Our assay laboratories mix reagents in 96-well plates and queue for shakers that take one or two plates. We want a digital bench shaker for four microplates that we can sell and also use ourselves.

1. Volume is 2,000 a year. Aim for a unit cost of €160, built and tested.
2. It takes four plates to ANSI/SLAS 1 to 4: 127.76 x 85.48 mm (±0.25), 14.35 mm high, 48 g empty, filled with up to 0.2 ml a well.
3. Existing protocols need an orbit of 3 mm diameter, within 0.2 mm, the same for every well.
4. Speed is adjustable from 150 rpm or lower to 1,000 rpm or higher, and held within 5%. A timer of at least one hour stops the run.
5. Speed and time are set and read at the front, with gloved hands.
6. A plate goes in or out with one hand, with no more than 15 N and no adjustment. Any plate within the standard stays put at 1,000 rpm.
7. It takes no more than 330 x 330 mm of bench, without the mains plug, and is no more than 165 mm high with plates in.
8. Mass is no more than 5 kg, so that one person can move it. It must not creep on the bench or shake its neighbours.
9. Supply is 230 V, 50 Hz, through a detachable lead with an IEC 60320 C13 connector. Safety is to IEC 61010-1.
10. It runs for whole shifts in rooms of 10 to 35 °C.
11. One spilled plate, on the plate area or on the controls, must not wet the drive or any mains part. Surfaces are wiped with water or 70% ethanol.
12. The surface that carries the plates comes off for washing with one hand tool, without disturbing the drive.

## Design

**What the plates feel**

Four filled plates weigh 4 x (48 + 19) = 268 g, so I design for 0.3 kg. The brief asks for 1,000 rpm; I rate the machine at 1,200 and work the loads there. At a radius of 1.5 mm the acceleration is 0.0015 x 125.7² = 23.7 m/s². A 75 g plate then pulls sideways with 1.8 N, in a direction that turns 20 times a second.

**Two by two, not in a row**

Four plates side by side measure 4 x 85.48 = 342 mm, over the 330 mm limit before any rim is added. Two decks would take less bench, but the lower plates would have to be slid in from the side. Two by two with 11 mm gaps needs 267 x 182 mm. The tray is 288 x 205 mm, in 1 mm stainless steel 304 with 6 mm rims. Plates stand about 9 mm above the rims, enough for fingers.

**A circle without rotation**

The motor shaft carries an eccentric with its journal 1.5 mm off centre. A ball bearing on the journal pushes an aluminium carrier, a sub-plate (the spider) and the tray round the circle. Something must stop the tray from turning with the shaft.

Rubber columns are the cheap answer. However, the side stiffness that resists twist also resists the orbit, and the columns would flex 72,000 times an hour. I use four idler cranks instead, with the same 1.5 mm throw, on posts 150 x 160 mm apart. They resist twist and leave the orbit free.

The bearing size follows from the 8 mm shaft. A 15 mm journal leaves 7.5 - 1.5 - 4 = 2.0 mm of steel beside the bore, and 1.65 mm at the circlip groove. A 12 mm journal would leave 0.5 mm. So it is a 6002, 15 x 32 x 9 mm.

**Five axes that must agree**

Five parallel cranks fight each other if one is out of place. Each idler pin's bearing therefore sits in a soft EPDM cup in the spider, estimated at 30 N/mm and still to be measured. A post that is 0.2 mm out then costs 6 N.

The cups must still hold the tray square. Two filled plates on one side give 2 x 1.8 N x 69 mm = 248 N mm of twist. A crank resists only along its own arm, so at the worst point of the orbit the four cups give 4 x 30 x 75² = 0.68 million N mm/rad. The farthest plate corner then moves by about 0.06 mm each way.

**Staying still under 5 kg**

About 0.68 kg moves with the empty tray, or 1,020 g mm; the full load makes it 1,470. Unbalanced, that is 23 N at 1,200 rpm, nearly half the weight of a 5 kg machine. A heavy base is ruled out by the mass limit, so steel sectors opposite the journal give about 1,330 g mm net. That leaves 2 N at full load and 5 N with an empty tray.

The sectors lie about 35 mm below the tray, which leaves a couple of 21 N x 0.035 m = 0.74 N m. At full load the leftover 2 N at tray height adds 2 N x 0.134 m = 0.27 N m. The machine's weight on its feet resists with 44 N x 0.063 m = 2.8 N m. Weights at tray height would remove the couple but would need their own room under the tray.

**Mains motor, no gearing**

A brushless motor needs a driver and a larger isolated supply. Against the cost aim I choose a mains induction motor of 16 W and 1,300 rpm, fired through a triac. It drives the eccentric directly. A slotted disc gives 24 pulses a turn, or 40 a second at 100 rpm, for the speed loop.

The price is heat at low speed. Main-bearing shields that do not rub and vents in base and back help; the six vanes on the disc move little air at such speeds. A 130 °C protector sits in the windings' common lead.

The motor hangs by its ears under a folded 2 mm steel bracket, with its tail 3 mm above the base. That keeps the plate tops at 149 mm.

**Holding a plate without a latch**

A lever clamp needs a second movement. Instead, a 0.5 x 4 mm band of stainless spring steel crosses each outer corner of the tray and presses the plate against the divider and a low stop. It pushes at 38° to the plate's short side, so holding 1.8 N along the long side takes 1.8 / sin 38° = 2.9 N. The estimate is 5 N for a nominal plate and 3 N for the smallest. Twelve stops, lanced from the floor and about as high as a plate's flange, limit any slip.

**Where a spill goes**

The tray has no open hole above the housing. Liquid leaves at the open corners and the stop windows, the nearest more than 6 mm outside the 168 mm wide housing. A rubber collar stands 21 mm above the deck round the drive opening, and the spider roofs it. At the front, a clear film closes over display, lamps and key, and a foam washer seals the encoder. The power rocker switches the mains, and a bare one would let a spill reach its contacts. A clear silicone boot therefore covers it. The bezel overlaps the cut-out by (21 - 19.2) / 2 = 0.9 mm at the ends and 1 mm at the sides, and squeezes the boot's 0.5 mm lip on the panel there. A 31 mm knob sets the values and is sized for gloves.

**Processes for 2,000 a year**

A moulded housing needs large tools; at a guessed €40,000 they would add €20 to each of the first year's units. The housing is 1.2 mm steel instead, laser cut, bent, welded and lacquered, with corner radii that rolls and brakes can form. Base, bracket, sectors, disc and spider are also laser cut. The tray is punched, which makes its stops in the same run.

Eccentric, carrier, posts and cranks are turned, with shoulders that touch only the intended bearing ring. Feet, collar and cups are compression moulded in EPDM, with small undercuts only where they snap in. Knob and key are injection moulded in ABS. Motor, bearings, switches, inlet, encoder and sensor are bought.

**Assembly**

1. Fit feet to the base; bolt the motor into its bracket and the bracket to the base.
2. On the bench, press bearing and carrier onto the eccentric and screw on sectors and disc. Seat the unit on the shaft's end and lock its set screw. Fit sensor and power board.
3. Wire the finished housing while it lies beside the base, then close it and fit the collar.
4. Screw in the posts, level them to the carrier, lock them and add the cranks.
5. Lay on the spider and press in the cups. Turn a few orbits by hand, then tighten the spider's screws; their 4.8 mm holes let it find its place.
6. Screw on the tray.

**Check against the brief**

1. Cost: not costed; parts, labour and final test have to be priced against the €160 before release. The mains motor, sheet housing and bought bearings serve it.
2. Plates: met. Nests are 128.4 x 86.2 mm; the largest plate is 128.01 x 85.73 mm.
3. Orbit: 3.0 mm by design; uniformity to be tested.
4. Speed: rated 100 to 1,200 rpm; the 5% and the timer are to be tested, once there are control circuits and firmware, which aren't in the model yet.
5. Controls: all on the sloping front; gloved use to be tested, also of the rocker through its boot, which adds to the rocker's 3 N.
6. Plate handling: about 12 N in and 7 N out are estimates for a nominal plate, to be tested. The largest bends the band further: its push has to be worked out, and the band reshaped if that exceeds 15 N. At 1,000 rpm a filled plate needs 1.8 N from the band, and the smallest gets about 3 N. At 1,200 rpm and full load the smallest has no margin, and the stops keep it in its nest. The band has no lead-in, so a plate must go in corner first.
7. Size: met, 291 x 298 mm with the orbit, 149 mm high.
8. Mass: the drawn pieces come to about 4.5 kg of the 5 kg; leads and board components have to be added before release. Creep and shaking to be tested, since the balance is static only.
9. Supply: the inlet is a C14, which mates with the lead. Safety, including the triac's firing, is to be tested.
10. Heat: windings are estimated at 75 °C in a 40 °C room; to be tested.
11. Spills: on the tray and on the controls, to be tested. The boot closes the power switch at both rocker and bezel. Resistance to 70% ethanol isn't shown: lacquer and ABS knob, pressed on its shaft, need a wipe test, and another material if they craze.
12. Washing: met. Four screws and one 2.5 mm key; spider and cranks stay in step.

design.py (build123d, millimetres) builds the pieces and their assembly, and ends with product, the parts list, where each made piece names the folder of its shop programs. Its other words: bodies: what moves as one, the first standing still; joins: how the copies of a body hold; joints: a tree, each at 0 in the pose drawn; after: joints that move first; holds_by: the pair that keeps a setting, or hand, or load; loose: taken away before the rest moves; loops: pins that close a linkage; springs: their two ends; order: each copy with the way it comes from, and how far; show: about six seconds of the product at work; bends: pressed aside as the other moves; carries: the load of its use; yearly: how many are made in a year; spec: the ratings, loads, sizes and flows of such a product; harnesses: wires and cables with their ends, holds and runs, cut to length. Part 1 of 2:

FILE: design.py
"""Digital orbital shaker for four microplates: 3 mm orbit, 100 to 1200 rpm, 230 V."""
import math

from build123d import *


UP = (Align.CENTER, Align.CENTER, Align.MIN)
DOWN = (Align.CENTER, Align.CENTER, Align.MAX)
QUARTERS = [(-1, -1), (1, -1), (1, 1), (-1, 1)]
CLEAR = {3: 3.4, 4: 4.5}  # screw holes
CLINCH = {4: (5.4, 7.9), 5: (6.4, 8.7)}  # clinch nuts: shank, body
STANDOFF_D, STANDOFF_L, STUD_D, WASHER_T, SPRING_WASHER_T = 4.2, 10, 4, 0.8, 1.2
EDGE_BREAK = 0.2  # cut edges that a hand meets are brushed before polish or lacquer

# Housing; the motor's axis is x = y = 0
WIDTH, SHEET = 168, 1.2
NOSE_Y, BROW_Y, BACK_Y = -194, -102, 87
BOTTOM_Z, DECK_Z, SLOPE = 11, 106, 20
BACK_R, BROW_R, NOSE_R, CHIN_R, SEAM_R = 3, 12, 19, 46, 1
NOSE_Z = DECK_Z - (BROW_Y - NOSE_Y) * math.tan(math.radians(SLOPE))
LIP_Y = NOSE_Y + CHIN_R  # the shell ends on the base, clear of a driver on the panel board's screws
FLANGE_W, FLANGE_Y, RELIEF = 15, (LIP_Y + 7, BACK_Y - 1.5), (1.5, 3)  # foot flange of a side
CASE_SCREW_X, CASE_SCREW_YS = 76, (-112, -35, 42)
OPENING_D = 84  # under the collar
INLET_AT, INLET_CUT, INLET_SCREWS, EARTH_AT = (-54, 76), (27.5, 32), [(-20, 0), (20, 0)], (-10, 32)  # x, z on the back
INLET_PINS = [(-7, 3), (7, 3), (0, 7)]  # live, neutral and earth to IEC 60320 C14
VENT_AT, VENT, VENT_PITCH, VENTS = (38, 72), (36, 3), 8, 8

# Control panel: x across, y up the slope from the brow, z out of the sheet
PANEL = Location((0, BROW_Y, DECK_Z), (SLOPE, 0, 0))
OVERLAY, OVERLAY_Y, OVERLAY_T, FILM_T = (164, 77), -44.5, 0.25, 0.125
ROCKER_AT, ROCKER_CUT, ROCKER_TILT, ROCKER_TABS = (-62, -53), (13, 19.2), 10, (-7, 0, 7)
DISPLAY_AT, VIEW, WINDOW, WINDOW_T = (-14.5, -56), (41, 19), (45, 23), 1.5
LAMP_D, LAMP_PITCH, LAMP_Y = 4, 16.5, -38.5
LAMPS = [(DISPLAY_AT[0] + k * LAMP_PITCH, LAMP_Y) for k in (-1, 0, 1)]
KNOB_AT, KNOB_D, KNOB_H, KNOB_Z, KNOB_WALL = (41, -36), 31, 12, 1.5, 2
KEY_AT, KEY_D, KEY_H, KEY_Z, KEY_WALL, KEY_CROWN = (61, -58), 17, 2.65, -2.7, 1.2, 0.6
KNOB_PUSH, KEY_PUSH, ENCODER_H = 0.5, 0.3, 6.5
BOOT, BOOT_WALL = (22.8, 16.8, 6.2), 0.8  # over the rocker and its bezel
FOIL_CUT, FOIL_HOLE = (BOOT[1] + 0.4, BOOT[0] + 0.4), 8  # round the rocker's boot and under the knob
ENCODER_SEAL = (7, 13, 3.2)  # squeezed to 2.3 between encoder and panel

# Inside the bought rocker switch: a sprung plunger in the rocker's stem throws the contact blade over centre by its tang
PIVOT_Z, FULCRUM_Z, FULCRUM_H, ROCKER_WELL = 1, -9.5, 2, 16.9
STEM_D, STEM_L, PLUNGER_D, PLUNGER_L = 4.2, 7.5, 2.6, 3
SPRING_WIRE, SPRING_RATE, SPRING_FREE, SPRING_FITTED = 0.4, 3.4, 6, 4.8
BLADE_L, BLADE_W, BLADE_T, BLADE_EARS, BLADE_TILT, TANG_W, TANG_BEAD_R = 11, 4, 0.5, (1.2, 8), 20, 2, 0.6
PLUNGER_REACH, TANG_H = [(PIVOT_Z - FULCRUM_Z) * math.sin(math.radians(a)) / math.sin(math.radians(ROCKER_TILT + BLADE_TILT)) for a in (BLADE_TILT, ROCKER_TILT)]

# Inside the bought encoder, from its seat: two leaves click in the shaft's notched wheel, and the shaft's tip stands on a snap dome
ENCODER_ROOM, ENCODER_ROOF = (9.5, 12, 4), -1
DETENTS, WHEEL_R, WHEEL_H, NOTCH = 20, 4.2, 3, 0.4
LEAF_L, LEAF_W, LEAF_T, LEAF_NOSE, LEAF_Y, LEAF_Z = 10.2, 2, 0.15, 1.45, 5, -2.75
DOME_D, DOME_T, DOME_RISE, DOME_Z, DOME_PRESS = 8.5, 0.08, 0.3, -5.5, 0.04

# Boards
PCB_T = 1.6
PANEL_PCB, PANEL_PCB_AT = (120, 62), (11, -46)
PANEL_PCB_HOLES = [(x, y) for x in (-44, 24, 66) for y in (-20, -72)]
DISPLAY_PINS = [(side * 2.54 * (k - 2.5), -side * 7.62) for side in (1, -1) for k in range(6)]
ENCODER_PINS, ENCODER_LUGS = [(-2.5, -7.5), (0, -7.5), (2.5, -7.5), (-2.5, 7), (2.5, 7)], [(-5.6, 0), (5.6, 0)]
SWITCH_PINS, LAMP_PINS = [(6.25 * i, 2.5 * j) for i, j in QUARTERS], [(-1.27, 0), (1.27, 0)]
POWER_PCB, POWER_PCB_Y = (112, 66), -108
POWER_PCB_HOLES = [(51 * i, 28 * j) for i, j in QUARTERS]
CONTROL_NETS, SENSOR_NETS = ["+5V", "GND", "ZC", "FIRE", "TACH"], ["+5V", "GND", "TACH"]

# Base, feet and motor
BASE_W, BASE_Y, PLATE = 164, (-152, 85), 3
FOOT_D, FOOT_H = 33, BOTTOM_Z - PLATE
FOOT_SEAT, FOOT_STANDOFF, FOOT_WASHER_T = 3.5, (7.1, 6), 1  # the washer squeezes the rubber by 0.5 and stops on the standoff
FEET = [(x, y) for y in (-140, 66) for x in (-63, 63)]
CASE_HOLE = 5  # wide, for the welded housing
BASE_EARTH_AT = (-25, 64)
MOTOR_D, MOTOR_Z, MOTOR_EAR_T, MOTOR_PCD, SHAFT_D, SHAFT_FLAT, SHAFT_END = 84, 60, 3, 98, 8, 3, 66
GROMMET_D, GROMMET_L, GROMMET_Z = 10, 5, -16  # on the motor's rear shell
BRACKET_T, BRACKET_W, BRACKET_D, BRACKET_SPAN = 2, 100, 98, 134
BRACKET_H = MOTOR_Z + BRACKET_T - BOTTOM_Z  # the motor hangs by its ears, and only its front shell passes the hole
BRACKET_SCREWS = [(60 * i, 36 * j) for i, j in QUARTERS]
LEG_WINDOW, MAST_Y, MAST_W, MAST_TOP, MAST_NOTCH, SENSOR_SCREW_X = (64, 20), -52, 30, 102, (7, 14), 9
MAINS_TIES, CONTROL_TIE, SENSOR_TIE_Z = [(-10, 78), (-75, 66)], (-125, 55), 74  # y, z on the left and right sides; z on the mast

# Drive
THROW = 1.5
HUB_D, HUB_Z, HUB_H, SHOULDER_D, SET_SCREW_Z = 28, 102, 11, 18, 6
HUB_DEPTH = MOTOR_Z + SHAFT_END - HUB_Z  # the bore's floor sits on the end of the shaft
HUB_SCREWS = [(-10, THROW), (10, THROW)]
JOURNAL_D, BEARING_D, BEARING_H, BEARING_Z = 15, 32, 9, 115.5  # ball bearing 6002
JOURNAL_FIT, SEAT_FIT = JOURNAL_D + 0.005, BEARING_D - 0.02  # k5 and N7, for C3 clearance
JOURNAL_H, SHAFT_GROOVE, BORE_GROOVE = 13, (14.3, 1.1), (33.7, 1.3)  # grooves to DIN 471 and 472
WEIGHT_R, DISC_R, DISC_SLOTS = 37, 46, 24
VANES, VANE_R, VANE_L, VANE_H, VANE_GAP = 6, 27, 12, 7.5, 2.5  # folded down from the disc, they fan the motor
DISC_Z = HUB_Z - 2 * PLATE - SHEET
SENSOR_Z = DISC_Z + SHEET / 2
CARRIER_D, CARRIER_H, CARRIER_FLANGE, CARRIER_BOSS, CARRIER_LIP, CARRIER_SCREW_R = 56, 15.5, 8, 40, 28, 23

# Posts: a crank of the drive's throw turns in each on ball bearings, so that the tray cannot twist.
# Its pin's bearing sits in a rubber cup (about 30 N/mm), which takes up the post's error of place and lean.
POSTS = [(x, y) for y in (-85, 75) for x in (-75, 75)]
POST_D, POST_L, POST_Z, HEAD_D, HEAD_L, HEAD_R = 5, 26.5, 126.5, 9.5, 12, 0.8
PIN_D, IDLER_D, IDLER_H, INNER_SHOULDER, OUTER_SHOULDER = 3, 7, 3, 4, 5.8  # ball bearing 683
PIN_FIT, IDLER_SEAT = PIN_D + 0.004, IDLER_D + 0.03  # a light press; room for retaining compound
SOCKET_AF, SOCKET_DRILL, SOCKET_DEPTH = 2.5, 2.55, 9.5  # a hexagon key sets the height and holds the post against its locknut
WEB_Z, WEB_T, PIN_Z = 0.3, 1.2, 2.7  # above the post
CUP_D, CUP_BEAD = 14, 0.8
COLLAR_D, COLLAR_H, COLLAR_WALL = 103, 21, 2.5

# Spider: it stays on carrier and cranks when the tray is off, and roofs the collar
SPIDER_Z, SPIDER_T, SPIDER_TIP, SPIDER_WAIST, SPIDER_BAY = 129.5, 1.5, 9.5, 57, 80
SPIDER_HOLE = 4.8  # wide, so that the spider finds its place among the posts before its screws are tightened
TRAY_SCREW_R, TRAY_STANDOFF = 48, (7.1, 4)  # outside the collar's wall

# Tray, about its own middle and from its underside
TRAY_W, TRAY_D, TRAY_T, TRAY_R, RIM_H = 288, 205, 1, 3, 6
TRAY_Z = SPIDER_Z + TRAY_STANDOFF[1]
RIM_X, RIM_Y, RIM_END_X, RIM_END_Y = TRAY_W / 2 - TRAY_T, TRAY_D / 2 - TRAY_T, 115, 78  # the rims' inner faces and ends
DIVIDER_L, DIVIDER_W, DIVIDER_H = 180, 11, 5.5
SBS_L, SBS_W, SBS_H, SBS_R, SBS_FLANGE, WELL_PITCH = 127.76, 85.48, 14.35, 3.18, 2.41, 9  # ANSI/SLAS 1 to 4
NEST_L, NEST_W = 128.4, 86.2  # nest for an ANSI/SLAS 1 plate, between divider and stops
NESTS = [(i * (DIVIDER_W + SBS_L) / 2, j * (DIVIDER_W + SBS_W) / 2) for i, j in QUARTERS]
STOP_W, STOP_L, STOP_RISE, STOP_X, STOP_Y = 6, 3, 80, 95, 32  # lanced stops, as low as a plate's flange; their holes drain beside the housing
STOP_FACE = TRAY_T / 2 * math.tan(math.radians(STOP_RISE / 2))  # from a stop's root to its foot on the floor
STOPS = [(i * (DIVIDER_W / 2 + NEST_L + STOP_FACE), j * STOP_Y, -90 * i) for i, j in QUARTERS]
STOPS += [(i * STOP_X, j * (DIVIDER_W + NEST_W) / 2 + s * (NEST_W / 2 + STOP_FACE), 90 - 90 * s) for i, j in QUARTERS for s in (-1, 1)]

# Retainer: a band from rim to rim, about the corner of their inner faces. A plate bends it by 2.3 mm, with 5 N;
# the standard's smallest with 3 N. The plate is laid in corner first, and pushed against the band until it drops beside the divider.
BAND_T, BAND_H, BAND_R, BAND_ANGLE = 0.5, 4, 8, 38
BAND_LAP, BAND_PLAY, BAND_PRESS = 12, 0.2, 2.3  # behind the rims: welded to the long one, sliding on the short one
BAND_SIN, BAND_COS = math.sin(math.radians(BAND_ANGLE)), math.cos(math.radians(BAND_ANGLE))
BAND_TOUCH = [DIVIDER_W / 2 + size - SBS_R + (SBS_R + BAND_T / 2) * share - rim for size, share, rim in ((SBS_L, BAND_SIN, RIM_X), (SBS_W, BAND_COS, RIM_Y))]
BAND_X, BAND_Y = -BAND_T / 2 - BAND_PLAY, -BAND_T / 2
BAND_PATH = [(RIM_END_X - BAND_LAP - RIM_X, BAND_Y), (BAND_TOUCH[0] + (BAND_TOUCH[1] - BAND_Y) * BAND_COS / BAND_SIN, BAND_Y),
             (BAND_X, BAND_TOUCH[1] + (BAND_TOUCH[0] - BAND_X) * BAND_SIN / BAND_COS), (BAND_X, RIM_END_Y - BAND_LAP - RIM_Y)]
CORNERS = [Location((i * RIM_X, j * RIM_Y, RIM_H - BAND_H / 2), (90 - 90 * j, 90 - 90 * i, 0)) for i, j in QUARTERS]


def housing_outline():
    """The housing from the side: y, z."""
    rounds = {(BACK_Y, DECK_Z): BACK_R, (BROW_Y, DECK_Z): BROW_R, (NOSE_Y, NOSE_Z): NOSE_R, (NOSE_Y, BOTTOM_Z): CHIN_R}
    with BuildSketch() as outline:
        Polygon((BACK_Y, BOTTOM_Z), *rounds, align=None)
        for corner, radius in rounds.items():
            fillet(outline.vertices().sort_by_distance((*corner, 0))[0], radius)
    return outline.sketch


def deck_holes():
    with BuildSketch() as holes:
        Circle(OPENING_D / 2)
        with Locations(*POSTS):
            Circle(CLINCH[POST_D][0] / 2)
    return holes.sketch


def panel_holes():
    with BuildSketch() as holes:
        with Locations(ROCKER_AT):
            Rectangle(*ROCKER_CUT)
        with Locations(DISPLAY_AT):
            RectangleRounded(WINDOW[0] + 0.4, WINDOW[1] + 0.4, 2)
        for places, d in ((LAMPS, LAMP_D + 0.4), ([KNOB_AT], 7.5), ([KEY_AT], KEY_D + 1), (PANEL_PCB_HOLES, STANDOFF_D)):
            with Locations(*places):
                Circle(d / 2)
    return holes.sketch


def back_holes():
    with BuildSketch() as holes:
        with Locations(INLET_AT):
            Rectangle(*INLET_CUT)  # for an IEC 60320 C14 inlet
            with Locations(*INLET_SCREWS):
                Circle(CLEAR[3] / 2)
        with Locations(EARTH_AT):
            Circle(STUD_D / 2)
        with Locations(VENT_AT), GridLocations(VENT_PITCH, 0, VENTS, 1):
            SlotOverall(*VENT, rotation=90)
    return holes.sketch


def bent_section(points, t, radius=None):
    """Sheet along a middle line, bent at an inside radius: one thickness, if none is given."""
    with BuildSketch() as section:
        with BuildLine():
            FilletPolyline(*points, radius=(radius or t) + t / 2)
        trace(line_width=t)
    return section.sketch


def make_shell():
    outline, deck, panel, back = housing_outline(), deck_holes(), panel_holes(), back_holes()
    with BuildPart() as shell:
        with BuildSketch(Plane.YZ):
            add(outline)
            offset(amount=-SHEET, mode=Mode.SUBTRACT)
            with Locations((LIP_Y, BOTTOM_Z)):
                Rectangle(BACK_Y - SHEET - LIP_Y, 4 * SHEET, align=(Align.MIN, Align.CENTER), mode=Mode.SUBTRACT)
        extrude(amount=WIDTH / 2 - SHEET, both=True)
        for plane, holes in ((Plane.XY.offset(DECK_Z), deck), (Plane(PANEL), panel), (Plane.XZ.offset(-BACK_Y), back)):
            with BuildSketch(plane):
                add(holes)
            extrude(amount=2 * SHEET, both=True, mode=Mode.SUBTRACT)
        skins = shell.faces().filter_by(Axis.Y).sort_by(SortBy.AREA)[-2:]
        vents = [edge for face in skins for edge in face.inner_wires().sort_by(Axis.X)[-VENTS:].edges()]
        ends = shell.edges().filter_by(Axis.X).filter_by_position(Axis.Z, 0, BOTTOM_Z + 2 * SHEET)
        chamfer([*vents, *ends], EDGE_BREAK)  # its other edges are welded or covered
    return shell.part


def make_right_side():
    """Lying flat, its outer face on z = 0."""
    outline = housing_outline()
    flange = bent_section([(BOTTOM_Z + RELIEF[1], -SHEET / 2), (BOTTOM_Z + SHEET / 2, -SHEET / 2), (BOTTOM_Z + SHEET / 2, -FLANGE_W)], SHEET)
    with BuildPart() as side:
        extrude(outline, SHEET, dir=(0, 0, -1))
        fillet(side.edges().group_by(Axis.Z)[-1].sort_by(Axis.Y)[1:], SEAM_R)  # the seam is ground round after welding
        with Locations((FLANGE_Y[0] - RELIEF[0], BOTTOM_Z)):
            Box(BACK_Y - NOSE_Y, RELIEF[1], SHEET, align=(Align.MIN, Align.MIN, Align.MAX), mode=Mode.SUBTRACT)
        with BuildSketch(Plane.YZ.offset(FLANGE_Y[0])):
            add(flange)
        extrude(amount=FLANGE_Y[1] - FLANGE_Y[0])
        with Locations(*[(y, BOTTOM_Z, CASE_SCREW_X - WIDTH / 2) for y in CASE_SCREW_YS]):
            Cylinder(CLINCH[4][0] / 2, 4 * SHEET, rotation=(90, 0, 0), mode=Mode.SUBTRACT)
    return side.part


def make_left_side():
    return mirror(make_right_side(), Plane.XY)


def make_base():
    with BuildPart() as base:
        with BuildSketch():
            with Locations((0, sum(BASE_Y) / 2)):
                RectangleRounded(BASE_W, BASE_Y[1] - BASE_Y[0], 5)
            with GridLocations(VENT_PITCH, VENT[0] + 8, VENTS, 2):
                SlotOverall(*VENT, rotation=90, mode=Mode.SUBTRACT)  # air comes in under the motor
            with Locations(*[(s * CASE_SCREW_X, y) for s in (-1, 1) for y in CASE_SCREW_YS]):
                Circle(CASE_HOLE / 2, mode=Mode.SUBTRACT)
            with Locations((0, POWER_PCB_Y)), Locations(*POWER_PCB_HOLES):
                Circle(STANDOFF_D / 2, mode=Mode.SUBTRACT)
            for places, d in (([BASE_EARTH_AT], STUD_D), (FEET, FOOT_STANDOFF[0]), (BRACKET_SCREWS, CLEAR[4])):
                with Locations(*places):
                    Circle(d / 2, mode=Mode.SUBTRACT)
        extrude(amount=PLATE)
    return base.part


def make_foot():
    with BuildPart() as foot:
        Cone(FOOT_D / 2 - 1, FOOT_D / 2, FOOT_H, align=UP)
        fillet(foot.edges().group_by(Axis.Z)[0], 4)
        Cone(7.5, 6.5, FOOT_H - FOOT_SEAT, align=UP, mode=Mode.SUBTRACT)
        Cylinder(FOOT_STANDOFF[0] / 2, FOOT_H, align=UP, mode=Mode.SUBTRACT)
    return foot.part


def make_motor_bracket():
    t, leg, top = BRACKET_T, (BRACKET_W - BRACKET_T) / 2, BRACKET_H - BRACKET_T / 2
    hat = bent_section([(-BRACKET_SPAN / 2, t / 2), (-leg, t / 2), (-leg, top), (leg, top), (leg, t / 2), (BRACKET_SPAN / 2, t / 2)], t)
    mast = bent_section([(-BRACKET_D / 2, top), (MAST_Y - t / 2, top), (MAST_Y - t / 2, MAST_TOP - BOTTOM_Z)], t)
    with BuildPart() as bracket:
        for plane, section, width in ((Plane.XZ, hat, BRACKET_D), (Plane.YZ, mast, MAST_W)):
            with BuildSketch(plane):
                add(section)
            extrude(amount=width / 2, both=True)
        with BuildSketch():
            Circle(MOTOR_D / 2 + 0.5)
            with PolarLocations(MOTOR_PCD / 2, 4, 45):
                Circle(CLEAR[4] / 2)
            with Locations(*BRACKET_SCREWS):
                Circle(CLINCH[4][0] / 2)
        extrude(amount=BRACKET_H, mode=Mode.SUBTRACT)
        with BuildSketch(Plane.YZ), Locations((0, BRACKET_H / 2)):
            RectangleRounded(*LEG_WINDOW, 5)
        extrude(amount=BRACKET_W, both=True, mode=Mode.SUBTRACT)
        with Locations(*[(s * SENSOR_SCREW_X, MAST_Y, SENSOR_Z - BOTTOM_Z) for s in (-1, 1)]):
            Cylinder(3 / 2, 4 * t, rotation=(90, 0, 0), mode=Mode.SUBTRACT)  # for M3 clinch studs
        with Locations((0, MAST_Y, MAST_TOP - BOTTOM_Z)):
            Box(MAST_NOTCH[0], 4 * t, MAST_NOTCH[1], align=DOWN, mode=Mode.SUBTRACT)
    return bracket.part


def make_eccentric():
    """The bore is on the z axis; hub and journal stand THROW off it."""
    seat = BEARING_Z - HUB_Z
    with BuildPart() as eccentric:
        with Locations((0, THROW)):
            Cylinder(HUB_D / 2, HUB_H, align=UP)
            Cylinder(SHOULDER_D / 2, seat, align=UP)
            Cylinder(JOURNAL_FIT / 2, seat + JOURNAL_H, align=UP)
        chamfer(eccentric.edges().group_by(Axis.Z)[-1], 0.5)
        with BuildSketch(Plane.XY.offset(seat + BEARING_H)), Locations((0, THROW)):
            Circle(JOURNAL_D)
            Circle(SHAFT_GROOVE[0] / 2, mode=Mode.SUBTRACT)
        extrude(amount=SHAFT_GROOVE[1], mode=Mode.SUBTRACT)
        Cylinder(SHAFT_D / 2 - 0.1, HUB_DEPTH, align=UP, mode=Mode.SUBTRACT)
        Cylinder(SHAFT_D / 2, HUB_DEPTH - 0.5, align=UP, mode=Mode.SUBTRACT)  # reamed
        with Locations(*HUB_SCREWS):
            Cylinder(3 / 2, 7, align=UP, mode=Mode.SUBTRACT)  # M3
            Cylinder(2.5 / 2, 9, align=UP, mode=Mode.SUBTRACT)
        with Locations(Location((0, 0, SET_SCREW_Z), (-90, 0, 0))):
            Cylinder(5 / 2, HUB_D, align=UP, mode=Mode.SUBTRACT)  # M5
    return eccentric.part


def hub_holes():
    with BuildSketch() as holes:
        Circle(SHAFT_D / 2 + 0.1)
        with Locations(*HUB_SCREWS):
            Circle(CLEAR[3] / 2)
    return holes.sketch


def make_counterweight():
    """Two of these, opposite the journal, balance the loaded tray."""
    holes = hub_holes()
    with BuildPart() as weight:
        with BuildSketch() as outline:
            Circle(WEIGHT_R)
            Rectangle(2 * WEIGHT_R, WEIGHT_R, align=(Align.CENTER, Align.MIN), mode=Mode.SUBTRACT)
            Circle(HUB_D / 2 + 2)
            fillet(outline.vertices(), 2)
            add(holes, mode=Mode.SUBTRACT)
        extrude(amount=PLATE)
    return weight.part


def disc_outline():
    holes = hub_holes()
    with BuildSketch() as outline:
        Circle(DISC_R)
        with PolarLocations(DISC_R, DISC_SLOTS):
            Rectangle(12, 5, mode=Mode.SUBTRACT)
        with PolarLocations(VANE_R, VANES), Locations((0, -SHEET)):
            Rectangle(VANE_L + 2 * VANE_GAP, VANE_H + VANE_GAP + SHEET, align=(Align.CENTER, Align.MIN), mode=Mode.SUBTRACT)
        add(holes, mode=Mode.SUBTRACT)
    return outline.sketch


def make_speed_disc():
    outline, t = disc_outline(), SHEET
    vane = bent_section([(-VANE_GAP, t / 2), (1.5 * t, t / 2), (1.5 * t, t - VANE_H)], t)
    with BuildPart() as disc:
        extrude(outline, t)
        with BuildSketch(*[Plane(at * Plane.YZ.location) for at in PolarLocations(VANE_R, VANES).local_locations]):
            add(vane)
        extrude(amount=VANE_L / 2, both=True)
    return disc.part


def make_carrier():
    """The face under the spider is z = 0."""
    depth = SPIDER_Z - BEARING_Z
    with BuildPart() as carrier:
        Cylinder(CARRIER_D / 2, CARRIER_FLANGE, align=DOWN)
        Cylinder(CARRIER_BOSS / 2, CARRIER_H, align=DOWN)
        CounterBoreHole(CARRIER_LIP / 2, SEAT_FIT / 2, depth)
        chamfer(carrier.edges().group_by(Axis.Z)[-1], 0.5)
        with Locations((0, 0, BEARING_H - depth)):
            Cylinder(BORE_GROOVE[0] / 2, BORE_GROOVE[1], align=UP, mode=Mode.SUBTRACT)
        with PolarLocations(CARRIER_SCREW_R, 4):
            Hole(3 / 2)  # M3
    return carrier.part


def make_collar():
    """A tall grommet round the drive; its lip draws a bead tight on the deck against spills."""
    r, w = OPENING_D / 2, COLLAR_WALL
    with BuildPart() as collar:
        with BuildSketch(Plane.XZ) as section:
            Polygon((r - w, -SHEET - 2), (r, -SHEET - 2), (r + 2, -SHEET - 1.2), (r + 2, -SHEET), (r, -SHEET), (r, 0), (r + 1, -0.6), (r + 1.4, -0.6),
                    (r + 2.4, 0), (COLLAR_D / 2, 0), (COLLAR_D / 2, w), (r, w), (r - 2, COLLAR_H), (r - 2 - w, COLLAR_H), (r - w, w), align=None)
            fillet([v for v in section.vertices() if v.Y == w and v.X >= r], 2)
        revolve(axis=Axis.Z)
    return collar.part


def make_post():
    """Its top is z = 0; M5 below the head."""
    with BuildPart() as post:
        Cylinder(HEAD_D / 2, HEAD_L, align=DOWN)
        fillet(post.edges().group_by(Axis.Z)[0], HEAD_R)
        Cylinder(POST_D / 2, POST_L, align=DOWN)
        chamfer(post.edges().group_by(Axis.Z)[0], 0.5)
        CounterBoreHole(OUTER_SHOULDER / 2, IDLER_SEAT / 2, 2 * IDLER_H, 2 * IDLER_H + 0.5)
        chamfer(post.edges().group_by(Axis.Z)[-1], 0.2)
        Hole(SOCKET_DRILL / 2, SOCKET_DEPTH + 1)
        with BuildSketch():
            RegularPolygon(SOCKET_AF / 2, 6, major_radius=False)
        extrude(amount=-SOCKET_DEPTH, mode=Mode.SUBTRACT)
    return post.part


def make_idler_crank():
    """The shoulder on the post's bearings is z = 0; the web roofs them."""
    with BuildPart() as crank:
        Cylinder(PIN_FIT / 2, 2 * IDLER_H, align=DOWN)
        Cylinder(INNER_SHOULDER / 2, WEB_Z, align=UP)
        with Locations((0, 0, WEB_Z)):
            Cylinder(HEAD_D / 2, WEB_T, align=UP)
        with Locations((0, THROW, PIN_Z)):
            Cylinder(INNER_SHOULDER / 2, PIN_Z - WEB_Z, align=DOWN)
            Cylinder(PIN_FIT / 2, IDLER_H, align=UP)
        chamfer(crank.edges().group_by(Axis.Z)[0] + crank.edges().group_by(Axis.Z)[-1], 0.3)
    return crank.part


def make_idler_cup():
    """A blind grommet of 40 Shore A in the spider, whose underside is z = 0. It grips the crank pin's bearing, and the tray lies on it."""
    r, bead, bore, seat, top = CUP_D / 2, CUP_BEAD, IDLER_D / 2 - 0.15, POST_Z + PIN_Z + IDLER_H - SPIDER_Z, TRAY_Z - SPIDER_Z
    with BuildPart() as cup:
        with BuildSketch(Plane.XZ):
            Polygon((0, top), (0, seat + 0.5), (OUTER_SHOULDER / 2 - 0.6, seat + 0.5), (OUTER_SHOULDER / 2 - 0.3, seat), (bore, seat), (bore, 0), (bore + 0.6, -bead),
                    (r, -bead), (r + bead, -0.3), (r + bead, 0), (r, 0), (r, SPIDER_T), (r + 2, SPIDER_T), (r + 1.5, top), align=None)
        revolve(axis=Axis.Z)
    return cup.part


def make_spider():
    (left, front), (right, back) = POSTS[0], POSTS[-1]
    with BuildPart() as spider:
        with BuildSketch() as outline:
            with Locations((0, (front + back) / 2)):
                Rectangle(right - left + 2 * SPIDER_TIP, back - front + 2 * SPIDER_TIP)
            with PolarLocations(SPIDER_WAIST + SPIDER_BAY, 4):
                Circle(SPIDER_BAY, mode=Mode.SUBTRACT)
            fillet(outline.vertices(), SPIDER_TIP)
            with Locations(*POSTS):
                Circle(CUP_D / 2, mode=Mode.SUBTRACT)
            for radius, d in ((CARRIER_SCREW_R, SPIDER_HOLE), (TRAY_SCREW_R, TRAY_STANDOFF[0])):
                with PolarLocations(radius, 4):
                    Circle(d / 2, mode=Mode.SUBTRACT)
        extrude(amount=SPIDER_T)
    return spider.part


def channel(width, height, length):
    """A U of the tray's sheet along y, its cut edges broken."""
    t, a = TRAY_T, (width - TRAY_T) / 2
    section = bent_section([(-a, height), (-a, t / 2), (a, t / 2), (a, height)], t)
    with BuildPart() as u:
        with BuildSketch(Plane.XZ):
            add(section)
        extrude(amount=length / 2, both=True)
        cuts = u.faces().filter_by(Axis.Y) + u.faces().group_by(Axis.Z)[-1]
        chamfer(cuts.edges(), EDGE_BREAK)
    return u.part


def make_tray():
    """Floor and rims are closed above the housing: spills leave at the corners and stops, beside it."""
    t, ends, sides = TRAY_T, channel(TRAY_W, RIM_H, 2 * RIM_END_Y), channel(TRAY_D, RIM_H, 2 * RIM_END_X)
    with BuildPart() as stop:
        Box(STOP_W, STOP_L, t, align=(Align.CENTER, Align.MIN, Align.CENTER))
        chamfer(stop.edges().group_by(Axis.Y)[-1], EDGE_BREAK)
        Cylinder(t / 2, STOP_W, rotation=(0, 90, 0))
    with BuildPart() as tray:
        with BuildSketch():
            RectangleRounded(TRAY_W - 4 * t, TRAY_D - 4 * t, TRAY_R)  # the bends lie outside the flat corners, and need no reliefs
        extrude(amount=t)
        chamfer(tray.edges().filter_by(Plane.XY), EDGE_BREAK)
        add(ends)
        add(sides, rotation=(0, 0, 90))
        with BuildSketch():
            with PolarLocations(TRAY_SCREW_R, 4):
                Circle(CLEAR[4] / 2)
            with Locations(*[Location((x, y), turn) for x, y, turn in STOPS]):
                Rectangle(STOP_W, STOP_L, align=(Align.CENTER, Align.MIN))
        extrude(amount=RIM_H, mode=Mode.SUBTRACT)
        with Locations(*[Location((x, y, t / 2), (0, 0, turn)) * Rot(X=STOP_RISE) for x, y, turn in STOPS]):
            add(stop.part)
    return tray.part


def make_divider():
    rail = channel(DIVIDER_W, DIVIDER_H, DIVIDER_L)
    with BuildPart() as divider:
        add(rail)
        with GridLocations(0, 2 * TRAY_SCREW_R, 1, 2):
            Hole(CLEAR[4] / 2)
    return divider.part


def make_retainer_spring():
    """As it sits: it presses the plate's flange against the divider and the inner stop. The knee at its welded end is bent further."""
    band = bent_section(BAND_PATH, BAND_T, BAND_R)
    with BuildPart() as retainer:
        extrude(band, BAND_H / 2, both=True)
    return retainer.part


def foil_outline():
    with BuildSketch() as foil:
        with Locations((0, OVERLAY_Y)):
            RectangleRounded(*OVERLAY, 1)
        with Locations(ROCKER_AT):
            Rectangle(*FOIL_CUT, mode=Mode.SUBTRACT)
        with Locations(KNOB_AT):
            Circle(FOIL_HOLE / 2, mode=Mode.SUBTRACT)
    return foil.sketch


def make_overlay():
    """The membrane front's outer layer, laminated on the film."""
    foil = foil_outline()
    with BuildPart() as overlay:
        with BuildSketch():
            add(foil)
            with Locations(DISPLAY_AT):
                RectangleRounded(*VIEW, 2.5, mode=Mode.SUBTRACT)
            for places, d in ((LAMPS, LAMP_D + 2), ([KEY_AT], KEY_D + 2.5)):
                with Locations(*places):
                    Circle(d / 2, mode=Mode.SUBTRACT)
        extrude(amount=OVERLAY_T)
    return overlay.part


def make_face_film():
    """The membrane: closed over lamps, digits and key, which is pressed through it."""
    foil = foil_outline()
    with BuildPart() as film:
        extrude(foil, FILM_T)
    return film.part


def make_window():
    """The panel's cut-out locates it, the film holds it, and the display backs it against a finger."""
    with BuildPart() as window:
        with BuildSketch():
            RectangleRounded(*WINDOW, 2)
        extrude(amount=WINDOW_T)
    return window.part


def make_knob():
    roof = Plane.XY.offset(KNOB_H - KNOB_WALL)
    with BuildSketch() as socket:  # for a 6 mm D shaft, 4.5 across its flat
        Circle(3.1)
        with Locations((0, 1.6)):
            Rectangle(6, 3, align=(Align.CENTER, Align.MIN), mode=Mode.SUBTRACT)
    with BuildPart() as knob:
        Cone(KNOB_D / 2 + 0.3, KNOB_D / 2, KNOB_H, align=UP)
        fillet(knob.edges().group_by(Axis.Z)[-1], 0.8)
        Cone(KNOB_D / 2 + 0.3 - KNOB_WALL, KNOB_D / 2 - KNOB_WALL, KNOB_H - KNOB_WALL, align=UP, mode=Mode.SUBTRACT)
        with BuildSketch(roof):
            offset(socket.sketch, 0.6 * KNOB_WALL)
        extrude(amount=-6, taper=1)
        fillet(knob.edges().filter_by_position(Axis.Z, roof.origin.Z - 0.1, roof.origin.Z + 0.1), 0.6)
        with BuildSketch(roof):
            add(socket.sketch)
            with Locations(*PolarLocations(3.5, 3, 200, 210).local_locations, (-1.2, 2), (1.2, 2)):  # crush ribs, 0.2 tight across
                Circle(0.6, mode=Mode.SUBTRACT)
        extrude(amount=-6, mode=Mode.SUBTRACT)
    return knob.part


def make_key():
    """A cap on the switch's 3.8 mm square head; its brim lies behind the panel, and its crown meets the film only in the middle, where this gives."""
    roof, stem = Plane.XY.offset(KEY_H - KEY_WALL), 3.2
    with BuildPart() as key:
        Cylinder(KEY_D / 2 + 1.5, KEY_WALL, align=UP)
        for inset, mode in ((0, Mode.ADD), (KEY_WALL, Mode.SUBTRACT)):
            r, top = KEY_D / 2 - inset, KEY_H - inset
            edge = (r - 0.1, top - KEY_CROWN * (2 * r / KEY_D) ** 2)
            with BuildSketch(Plane.XZ) as section:
                with BuildLine():
                    Polyline((0, top), (0, 0), (r, 0), edge)
                    TangentArc((0, top), edge, tangent=(1, 0))
                make_face()
                fillet(section.vertices().sort_by_distance((*edge, 0))[0], 0.6)
            revolve(axis=Axis.Z, mode=mode)
        with BuildSketch(roof):
            RectangleRounded(5.8, 5.8, 1)
        extrude(amount=-stem, taper=1)
        fillet(key.edges(Select.NEW), 0.5)
        with Locations(roof):
            Box(3.2, 3.2, stem, align=DOWN, mode=Mode.SUBTRACT)
        with Locations((0, 0, 7.3 - STANDOFF_L - KEY_Z)):
            Box(3.7, 3.7, 3, align=DOWN, mode=Mode.SUBTRACT)
    return key.part


def make_panel_board():
    with BuildPart() as board:
        with BuildSketch():
            with Locations(PANEL_PCB_AT):
                Rectangle(*PANEL_PCB)
            with Locations(*PANEL_PCB_HOLES):
                Circle(3.2 / 2, mode=Mode.SUBTRACT)
            for places, pins, d in (([DISPLAY_AT], DISPLAY_PINS, 0.8), ([KNOB_AT], ENCODER_PINS, 1), ([KEY_AT], SWITCH_PINS, 1.3), (LAMPS, LAMP_PINS, 0.9)):
                with Locations(*places), Locations(*pins):
                    Circle(d / 2, mode=Mode.SUBTRACT)
            with Locations(KNOB_AT), Locations(*ENCODER_LUGS):
                SlotOverall(2.8, 1.5, rotation=90, mode=Mode.SUBTRACT)
        extrude(amount=PCB_T)
    return board.part


def make_power_board():
    with BuildPart() as board:
        Box(*POWER_PCB, PCB_T, align=UP)
        with Locations(*POWER_PCB_HOLES):
            Hole(3.2 / 2)
    return board.part


# Bought parts


def make_microplate():
    with BuildPart() as plate:
        for inset, height, mode in ((0, SBS_FLANGE, Mode.ADD), (1.9, SBS_H, Mode.ADD), (1.2, 1.2, Mode.SUBTRACT), (2.9, SBS_H - 1, Mode.SUBTRACT)):
            with BuildSketch():
                RectangleRounded(SBS_L - 2 * inset, SBS_W - 2 * inset, SBS_R - inset / 2)
            extrude(amount=height, mode=mode)
        with Locations((0, 0, SBS_H)), GridLocations(WELL_PITCH, WELL_PITCH, 12, 8):
            Cylinder(4, 11.9, align=DOWN)
            Cylinder(3.3, 10.7, align=DOWN, mode=Mode.SUBTRACT)
    return plate.part


def make_motor():
    """The ears' front is z = 0; the leads leave at -y."""
    with BuildPart() as motor:
        with Locations((0, 0, -7.5)):
            Cylinder(MOTOR_D / 2, 65)
            fillet(motor.edges().filter_by(GeomType.CIRCLE), 7.5)
            Cylinder(15, 77)
        with BuildSketch():
            Circle(MOTOR_D / 2 + 2)
            with PolarLocations(MOTOR_PCD / 2 - 6, 4, 45):
                RectangleRounded(28, 16, 5)
            with PolarLocations(MOTOR_PCD / 2, 4, 45):
                Circle(5.5 / 2, mode=Mode.SUBTRACT)
        extrude(amount=-MOTOR_EAR_T)
        with BuildSketch(Plane.XZ), Locations((0, GROMMET_Z)):
            Circle(GROMMET_D / 2)
        extrude(amount=MOTOR_D / 2 + GROMMET_L)
        with Locations((0, 0, -34)):
            Cylinder(SHAFT_D / 2 + 0.05, 65, align=UP, mode=Mode.SUBTRACT)
    return motor.part


def make_motor_shaft():
    with BuildPart() as shaft, Locations((0, 0, SHAFT_END)):
        Cylinder(SHAFT_D / 2, 100, align=DOWN)
        chamfer(shaft.edges().group_by(Axis.Z)[-1], 0.6)
        with Locations((0, SHAFT_FLAT)):
            Box(SHAFT_D, SHAFT_D, 21, align=(Align.CENTER, Align.MIN, Align.MAX), mode=Mode.SUBTRACT)
    return shaft.part


def make_speed_sensor():
    """Its back is on z = 0."""
    with BuildPart() as sensor:
        Box(6, 13, 17, align=UP)
        Box(26, 8, 3, align=UP)
        with Locations((0, 0, 9)):
            Box(6, 5, 8, align=UP, mode=Mode.SUBTRACT)
        with GridLocations(2 * SENSOR_SCREW_X, 0, 2, 1):
            Hole(CLEAR[3] / 2)
    return sensor.part


def make_inlet():
    with BuildPart() as inlet:
        Box(INLET_CUT[0] - 0.4, INLET_CUT[1] - 0.4, 24, align=DOWN)
        fillet(inlet.edges().filter_by(Axis.Z), 2.3)
        with BuildSketch():
            RectangleRounded(31, 36, 2)
            with Locations(*INLET_SCREWS):
                Circle(5)
            make_hull()
        extrude(amount=3)
        with Locations((0, 0, 3)), Locations(*INLET_SCREWS):
            CounterSinkHole(CLEAR[3] / 2, 3.2, counter_sink_angle=90)
        with BuildSketch(Plane.XY.offset(3)):
            Polygon((-12.3, -3.3), (12.3, -3.3), (12.3, 8.3), (7.3, 13.3), (-7.3, 13.3), (-12.3, 8.3), align=None)
        extrude(amount=-16.5, mode=Mode.SUBTRACT)
        with Locations((0, 0, -14)), Locations(*INLET_PINS):
            Box(2, 4, 15.5, align=UP)
            Box(0.8, 6.3, 18, align=DOWN)
        with BuildSketch(Plane.XY.offset(3)), Locations((0, -10.2)):  # fuse drawer
            Rectangle(24, 8)
            Rectangle(23, 7, mode=Mode.SUBTRACT)
        extrude(amount=-1.5, mode=Mode.SUBTRACT)
    return inlet.part


def make_power_switch():
    end = ROCKER_CUT[1] / 2
    with BuildPart() as switch:
        Box(21, 15, 2, align=UP)
        fillet(switch.edges().filter_by(Axis.Z), 1)
        chamfer(switch.edges().group_by(Axis.Z)[-1], 0.5)
        Box(ROCKER_CUT[1] - 0.3, ROCKER_CUT[0] - 0.3, 12.5, align=DOWN)
        with BuildSketch(Plane.XZ):  # snaps
            Polygon((end - 0.2, -0.8), (end + 0.1, -0.8), (end + 0.6, -3), (end - 0.2, -8.1), align=None)
            mirror(about=Plane.YZ)
        extrude(amount=2.86, both=True)
        Box(ROCKER_WELL, 11.3, 9.2, mode=Mode.SUBTRACT)
        with Locations((0, 0, PIVOT_Z)):
            Cylinder(0.65, 12.2, rotation=(90, 0, 0), mode=Mode.SUBTRACT)
        with BuildSketch():
            Rectangle(ROCKER_WELL, BLADE_W + 1)
            Rectangle(BLADE_EARS[0] + 0.4, BLADE_EARS[1] + 0.2)
        extrude(amount=FULCRUM_Z - FULCRUM_H, mode=Mode.SUBTRACT)
        with BuildSketch(Plane.XZ), Locations((0, FULCRUM_Z)):
            Polygon((0, 0), (-0.8, -FULCRUM_H), (0.8, -FULCRUM_H), align=None)  # on the middle tab
            with Locations(*[Rot(Z=-s * BLADE_TILT) * Pos(s * (BLADE_L / 2 - 1), 0) for s in (-1, 1)]):  # the contact on the tab at -x, and a rest
                Rectangle(1.6, 1, align=(Align.CENTER, Align.MAX))
        extrude(amount=BLADE_W / 2, both=True)
        with Locations(*[(x, 0, -12.5) for x in ROCKER_TABS]):
            Box(0.8, 4.8, 7.5, align=DOWN)
    return switch.part


def make_rocker():
    """Level, about its pivot, where the spring is seated."""
    with BuildPart() as rocker:
        with BuildSketch(Plane.XZ):
            Circle(8.3)
            Polygon((0, 1.3), (-8.3, 2.76), (-8.3, -2), (8.3, -2), (8.3, 2.76), align=None, mode=Mode.INTERSECT)
        extrude(amount=5.5, both=True)
        Cylinder(0.6, 12.1, rotation=(90, 0, 0))
        Cylinder(STEM_D / 2, STEM_L, align=DOWN)
        Cylinder(PLUNGER_D / 2 + 0.05, STEM_L, align=DOWN, mode=Mode.SUBTRACT)
    return rocker.part


def make_rocker_plunger():
    """The spring bears on z = 0; a flared socket takes the bead of the blade's tang."""
    with BuildPart() as plunger:
        Cylinder(PLUNGER_D / 2, PLUNGER_L, align=DOWN)
        with BuildSketch(Plane.XZ), Locations((0, SPRING_FITTED - PLUNGER_REACH)):
            Circle(TANG_BEAD_R + 0.03)
            Polygon((0, 0), (-1.5, -1), (1.5, -1), align=None)
        extrude(amount=PLUNGER_D, both=True, mode=Mode.SUBTRACT)
    return plunger.part


def make_contact_blade():
    """Level, about its fulcrum."""
    with BuildPart() as blade:
        Box(BLADE_L, BLADE_W, BLADE_T, align=UP)
        Box(*BLADE_EARS, BLADE_T, align=UP)
        Box(BLADE_T, TANG_W, TANG_H, align=UP)
        with Locations((0, 0, TANG_H)):
            Cylinder(TANG_BEAD_R, TANG_W, rotation=(90, 0, 0))
    return blade.part


def make_switch_boot():
    """The bezel squeezes its lip, 0.5 when free, on the panel's steel. The rocker is pressed through the roof, which clears it at rest."""
    length, width, height = BOOT
    lip = OVERLAY_T + FILM_T
    with BuildPart() as boot:
        with BuildSketch(Plane.XY.offset(-lip)):
            RectangleRounded(length, width, 2)
        extrude(amount=lip + height)
        fillet(boot.edges().group_by(Axis.Z)[-1], 1.5)
        with BuildSketch():
            RectangleRounded(length - 2 * BOOT_WALL, width - 2 * BOOT_WALL, 1)
        extrude(amount=height - BOOT_WALL, mode=Mode.SUBTRACT)
        Box(ROCKER_CUT[1], ROCKER_CUT[0], 2, mode=Mode.SUBTRACT)
    return boot.part


def board_part(size, pins):
    """A block on its pins; the board's top is z = 0."""
    with BuildPart() as part:
        Box(*size, align=UP)
        with Locations(*pins):
            Box(0.5, 0.5, 3.2, align=DOWN)
    return part.part


def make_display():
    return board_part((37.6, 19, 8), DISPLAY_PINS)


def make_display_digits():
    bars = {"a": (0.8, 6.4, 0), "b": (3.8, 3.2, 82), "c": (3, -3.2, 82), "d": (-0.8, -6.4, 0), "e": (-3.8, -3.2, 82), "f": (-3, 3.2, 82), "g": (0, 0, 0)}
    with BuildPart() as digits:
        with BuildSketch(Plane.XY.offset(8)):
            for x, lit in ((-12.7, "bc"), (0, "abcdfg"), (12.7, "abcdef")):
                with Locations((x, 0)), Locations(*[Location(bars[b][:2], bars[b][2]) for b in lit]):
                    SlotOverall(5.6, 1.7)
        extrude(amount=0.2)
    return digits.part


def make_lamp():
    with BuildPart() as lamp:
        with Locations((0, 0, 4)):
            Cylinder(LAMP_D / 2, 5.9, align=UP)
        fillet(lamp.edges().group_by(Axis.Z)[-1], 0.6)
        Cylinder(LAMP_D / 2 + 0.5, 5, align=UP)  # spacer
        with Locations(*LAMP_PINS):
            Box(0.5, 0.5, 3.2, align=DOWN)
    return lamp.part


def make_encoder():
    with BuildPart() as encoder:
        Box(11.2, 13.2, ENCODER_H, align=DOWN)
        Box(12, 5, ENCODER_H - 1, align=DOWN)
        with Locations((0, 0, 1.7 - ENCODER_H)):
            with Locations(*ENCODER_LUGS):
                Box(0.6, 2.1, 4.7, align=DOWN)
            with Locations(*ENCODER_PINS):
                Box(0.8, 0.4, 5.2, align=DOWN)
            with Locations(*[(x, y - math.copysign(1.3, y)) for x, y in ENCODER_PINS]):
                Box(0.8, 3, 0.4, align=DOWN)
        Cylinder(3.5, 5, align=UP)
        with Locations((0, 0, -3)):
            Cylinder(2.55, 8, align=UP, mode=Mode.SUBTRACT)
        with Locations((0, 0, ENCODER_ROOF)):
            Box(*ENCODER_ROOM, align=DOWN, mode=Mode.SUBTRACT)
        with Locations((0, 0, LEAF_Z)), GridLocations(0, 2 * LEAF_Y - LEAF_T, 1, 2):
            Box(LEAF_L + 0.3, 2 * LEAF_T, LEAF_W, mode=Mode.SUBTRACT)
        with Locations((0, 0, DOME_Z)):
            Cylinder(DOME_D / 2 + 0.05, 1, align=UP, mode=Mode.SUBTRACT)
            Cylinder(DOME_D / 2 - 0.25, KNOB_PUSH + DOME_PRESS - DOME_RISE, align=DOWN, mode=Mode.SUBTRACT)  # the dome snaps through onto the contact
    return encoder.part


def make_encoder_shaft():
    with BuildPart() as shaft:
        with Locations((0, 0, 15)):
            Cylinder(2.5, 17.4, align=DOWN)
            Cylinder(3, 9.45, align=DOWN)
            chamfer(shaft.edges().group_by(Axis.Z)[-1], 0.5)
            with Locations((0, 1.5)):
                Box(6, 3, 7, align=(Align.CENTER, Align.MIN, Align.MAX), mode=Mode.SUBTRACT)
        with BuildSketch(Plane.XY.offset(ENCODER_ROOF)):  # the detent wheel is one with the shaft
            Polygon(*[Vector(0, WHEEL_R if k % 2 else WHEEL_R - NOTCH).rotate(Axis.Z, 180 * k / DETENTS) for k in range(2 * DETENTS)], align=None)
        extrude(amount=-WHEEL_H)
        with Locations((0, 0, DOME_Z + DOME_RISE + DOME_T - DOME_PRESS)):
            Cylinder(0.75, WHEEL_H, align=UP)
    return shaft.part


def make_detent_spring():
    """Drawn free, its nose reaching into the wheel by its preload."""
    leaf = bent_section([(-LEAF_L / 2, 0), (-LEAF_NOSE, 0), (0, -LEAF_NOSE), (LEAF_NOSE, 0), (LEAF_L / 2, 0)], LEAF_T, 4 * LEAF_T)
    with BuildPart() as spring:
        extrude(leaf, LEAF_W / 2, both=True)
    return spring.part


def make_encoder_dome():
    with BuildPart() as dome:
        with BuildSketch(Plane.XZ):
            with BuildLine():
                inner, outer = [TangentArc((0, DOME_RISE + z), (DOME_D / 2, z), tangent=(1, 0)) for z in (0, DOME_T)]
                for end in (0, 1):
                    Line(inner @ end, outer @ end)
            make_face()
        revolve(axis=Axis.Z)
    return dome.part


def make_key_switch():
    block = board_part((13, 12, 3.5), SWITCH_PINS)
    with BuildPart() as switch:
        add(block)
        with Locations((0, 0, 2.7 - KEY_PUSH)):
            Cylinder(3.5, 2, align=UP, mode=Mode.SUBTRACT)
    return switch.part


def make_key_switch_button():
    with BuildPart() as button, Locations((0, 0, 2.7)):
        Cylinder(3.4, 1.6, align=UP)
        Box(3.8, 3.8, 4.6, align=UP)
    return button.part


def make_tie_mount():
    with BuildPart() as mount:
        Box(8, 8, 4.5, align=UP)
        Box(8, 4, 3, align=UP, mode=Mode.SUBTRACT)
        Box(19, 19, 1.5, align=UP)
    return mount.part


def make_ring(bore, outside, height):
    with BuildPart() as ring:
        Cylinder(outside / 2, height, align=UP)
        Hole(bore / 2)
    return ring.part

def make_shaft_circlip():
    r = SHAFT_GROOVE[0] / 2
    with BuildPart() as clip:
        with BuildSketch():
            with Locations((0, 0.44)):
                Circle(r + 1.76)
            Rectangle(10, 2 * r, align=(Align.CENTER, Align.MAX))
            Circle(r + 3.6, mode=Mode.INTERSECT)
            Circle(r, mode=Mode.SUBTRACT)
            Rectangle(3.3, 2 * r, align=(Align.CENTER, Align.MAX), mode=Mode.SUBTRACT)
            with Locations((-3.35, -8.4), (3.35, -8.4)):
                Circle(0.85, mode=Mode.SUBTRACT)
        extrude(amount=1)
    return clip.part


def make_bore_circlip():
    r = BORE_GROOVE[0] / 2
    with BuildPart() as clip:
        with BuildSketch():
            Circle(r)
            Circle(r - 2.6, mode=Mode.SUBTRACT)
            with Locations((-5.5, -13), (5.5, -13)):
                Circle(2.6)
                Circle(1.25, mode=Mode.SUBTRACT)
            Rectangle(6.6, 2 * r, align=(Align.CENTER, Align.MAX), mode=Mode.SUBTRACT)
        extrude(amount=1.2)
    return clip.part


def make_screw(d, length):
    with BuildPart() as screw:
        Cylinder(0.95 * d, 0.55 * d, align=UP)
        fillet(screw.edges().group_by(Axis.Z)[-1], 0.45 * d)
        Cylinder(d / 2, length, align=DOWN)
        with BuildSketch(Plane.XY.offset(0.2 * d)):
            RegularPolygon(0.36 * d, 6)
        extrude(amount=d, mode=Mode.SUBTRACT)
    return screw.part


def make_countersunk_screw(d, length):
    with BuildPart() as screw:
        Cone(d / 2, 1.12 * d, 0.62 * d, align=DOWN)
        Cylinder(d / 2, length, align=DOWN)
        with BuildSketch():
            RegularPolygon(0.38 * d, 6)
        extrude(amount=-0.4 * d, mode=Mode.SUBTRACT)
    return screw.part


def make_stud(d, length, align=UP):
    with BuildPart() as stud:
        Cylinder(d / 2, length, align=align)
    return stud.part


def make_nut(d, flats, height, locking_height=0):
    with BuildPart() as nut:
        Cylinder(0.6 * flats, height, align=UP)
        chamfer(nut.edges().filter_by(GeomType.CIRCLE), 0.11 * flats)
        with BuildSketch():
            RegularPolygon(flats / 2, 6, major_radius=False)
        extrude(amount=height, mode=Mode.INTERSECT)
        if locking_height:
            Cylinder(0.45 * flats, locking_height, align=UP)
        Hole(d / 2)
    return nut.part


def make_clinch_nut(d):
    with BuildPart() as nut:
        Cylinder(CLINCH[d][0] / 2, 0.9, align=DOWN)
        Cylinder(CLINCH[d][1] / 2, 2, align=UP)
        Hole(d / 2)
    return nut.part


# Places
FLIP = Rot(X=180)
TRAY, SPIDER = Pos(0, THROW, TRAY_Z), Pos(0, THROW, SPIDER_Z)
IDLER_BEARINGS = [Pos(*at, POST_Z) * Pos(0, y, z) for y, z in ((0, -2 * IDLER_H), (0, -IDLER_H), (THROW, PIN_Z)) for at in POSTS]
ON_PCB = PANEL * Pos(Z=-STANDOFF_L)
POWER = Pos(0, POWER_PCB_Y, FOOT_H + STANDOFF_L)
ROCKER = PANEL * Pos(*ROCKER_AT, OVERLAY_T + FILM_T) * Rot(Z=90)
STEM, BLADE = ROCKER * Pos(Z=PIVOT_Z) * Rot(Y=ROCKER_TILT), ROCKER * Pos(Z=FULCRUM_Z) * Rot(Y=-BLADE_TILT)
ENCODER_SEAT = ON_PCB * Pos(*KNOB_AT, ENCODER_H)
INLET = Pos(INLET_AT[0], BACK_Y, INLET_AT[1]) * Rot(90, 180, 0)
SENSOR = Pos(0, MAST_Y - BRACKET_T - 3, SENSOR_Z) * Rot(X=-90)
EARS = PolarLocations(MOTOR_PCD / 2, 4, 45).locations
CASE_SCREWS = [Pos(s * CASE_SCREW_X, y) for s in (-1, 1) for y in CASE_SCREW_YS]
EARTHS = [(Pos(EARTH_AT[0], BACK_Y, EARTH_AT[1]) * Rot(X=90), SHEET), (Pos(*BASE_EARTH_AT, FOOT_H), PLATE)]
TIE_MOUNTS = [Pos(SHEET - WIDTH / 2, *at) * Rot(Y=90) for at in MAINS_TIES]
TIE_MOUNTS += [Pos(WIDTH / 2 - SHEET, *CONTROL_TIE) * Rot(Y=-90), Pos(0, MAST_Y - BRACKET_T, SENSOR_TIE_Z) * Rot(90, 0, 90)]
TRAY_SCREWS = [TRAY * Rot(Z=90 * k) * Pos(TRAY_SCREW_R, 0, (1 + k % 2) * TRAY_T) for k in range(4)]  # two on the floor, two in the divider
LUG_T = 0.8  # ring terminal

if __name__ == "__main__":
    m3x8, m3x12, m4x8, m4x12 = [make_screw(d, length) for d in (3, 4) for length in (8, 12)]
    washer, standoff, clinch = make_ring(4.3, 9, WASHER_T), make_ring(3, STANDOFF_D, STANDOFF_L), make_clinch_nut(4)
    microplate, lamp, m3_nut, m4_nut = make_microplate(), make_lamp(), make_nut(3, 5.5, 2.4, 4), make_nut(4, 7, 3.2, 5)
    under_feet = [Pos(*at, BOTTOM_Z - FOOT_STANDOFF[1]) for at in FEET]
    assembly = Compound(children=[
        Pos(Z=FOOT_H) * make_base(),  # Base-1
        *[Pos(*at) * make_foot() for at in FEET],  # Foot
        *[at * make_ring(4, *FOOT_STANDOFF) for at in under_feet],  # Foot standoff
        *[at * FLIP * make_ring(4.3, 12, FOOT_WASHER_T) for at in under_feet],  # Foot washer
        *[at * Pos(Z=-FOOT_WASHER_T) * FLIP * m4x8 for at in under_feet],  # Foot screw
        Pos(Z=BOTTOM_Z) * make_motor_bracket(),  # Motor bracket-1
        *[Pos(*at, BOTTOM_Z + BRACKET_T) * clinch for at in BRACKET_SCREWS],  # Bracket nut
        *[Pos(*at, FOOT_H) * FLIP * washer for at in BRACKET_SCREWS],  # Bracket washer
        *[Pos(*at, FOOT_H - WASHER_T) * FLIP * m4x8 for at in BRACKET_SCREWS],  # Bracket screw
        *[at * Pos(Z=BOTTOM_Z + BRACKET_H) * m4x12 for at in EARS],  # Motor screw
        Pos(Z=MOTOR_Z) * make_motor(),  # Motor-1
        Pos(Z=MOTOR_Z) * make_motor_shaft(),  # Motor shaft-1
        *[at * Pos(Z=MOTOR_Z - MOTOR_EAR_T) * FLIP * washer for at in EARS],  # Motor washer
        *[at * Pos(Z=MOTOR_Z - MOTOR_EAR_T - WASHER_T) * FLIP * m4_nut for at in EARS],  # Motor nut
        Pos(Z=HUB_Z) * make_eccentric(),  # Eccentric-1
        Pos(0, SHAFT_FLAT + 10, HUB_Z + SET_SCREW_Z) * Rot(X=-90) * make_stud(5, 10, DOWN),  # Set screw-1
        *[Pos(Z=HUB_Z - k * PLATE) * make_counterweight() for k in (1, 2)],  # Counterweight
        Pos(Z=DISC_Z) * make_speed_disc(),  # Speed disc-1
        *[Pos(*at, DISC_Z) * FLIP * m3x12 for at in HUB_SCREWS],  # Weight screw
        SENSOR * make_speed_sensor(),  # Speed sensor-1
        *[SENSOR * Pos(s * SENSOR_SCREW_X, 0, 3 + BRACKET_T) * FLIP * make_stud(3, 10) for s in (-1, 1)],  # Sensor stud
        *[SENSOR * Pos(s * SENSOR_SCREW_X, 0) * FLIP * m3_nut for s in (-1, 1)],  # Sensor nut
        POWER * make_power_board(),  # Power board-1
        *[POWER * Pos(*at, -STANDOFF_L) * standoff for at in POWER_PCB_HOLES],  # Base standoff
        *[POWER * Pos(*at, PCB_T) * m3x8 for at in POWER_PCB_HOLES],  # Power board screw
        Pos() * make_shell(),  # Shell-1
        Plane.YZ.offset(-WIDTH / 2).location * make_left_side(),  # Left side-1
        Plane.YZ.offset(WIDTH / 2).location * make_right_side(),  # Right side-1
        *[at * Pos(Z=BOTTOM_Z + SHEET) * clinch for at in CASE_SCREWS],  # Case nut
        *[at * Pos(Z=FOOT_H) * FLIP * m4x8 for at in CASE_SCREWS],  # Case screw
        INLET * make_inlet(),  # Mains inlet-1
        *[INLET * Pos(*at, 3.16) * make_countersunk_screw(3, 10) for at in INLET_SCREWS],  # Inlet screw
        *[INLET * Pos(*at, -SHEET) * FLIP * m3_nut for at in INLET_SCREWS],  # Inlet nut
        *[at * make_stud(STUD_D, 12) for at, t in EARTHS],  # Earth stud
        *[at * Pos(Z=t) * make_ring(4.3, 8, WASHER_T) for at, t in EARTHS],  # Toothed washer
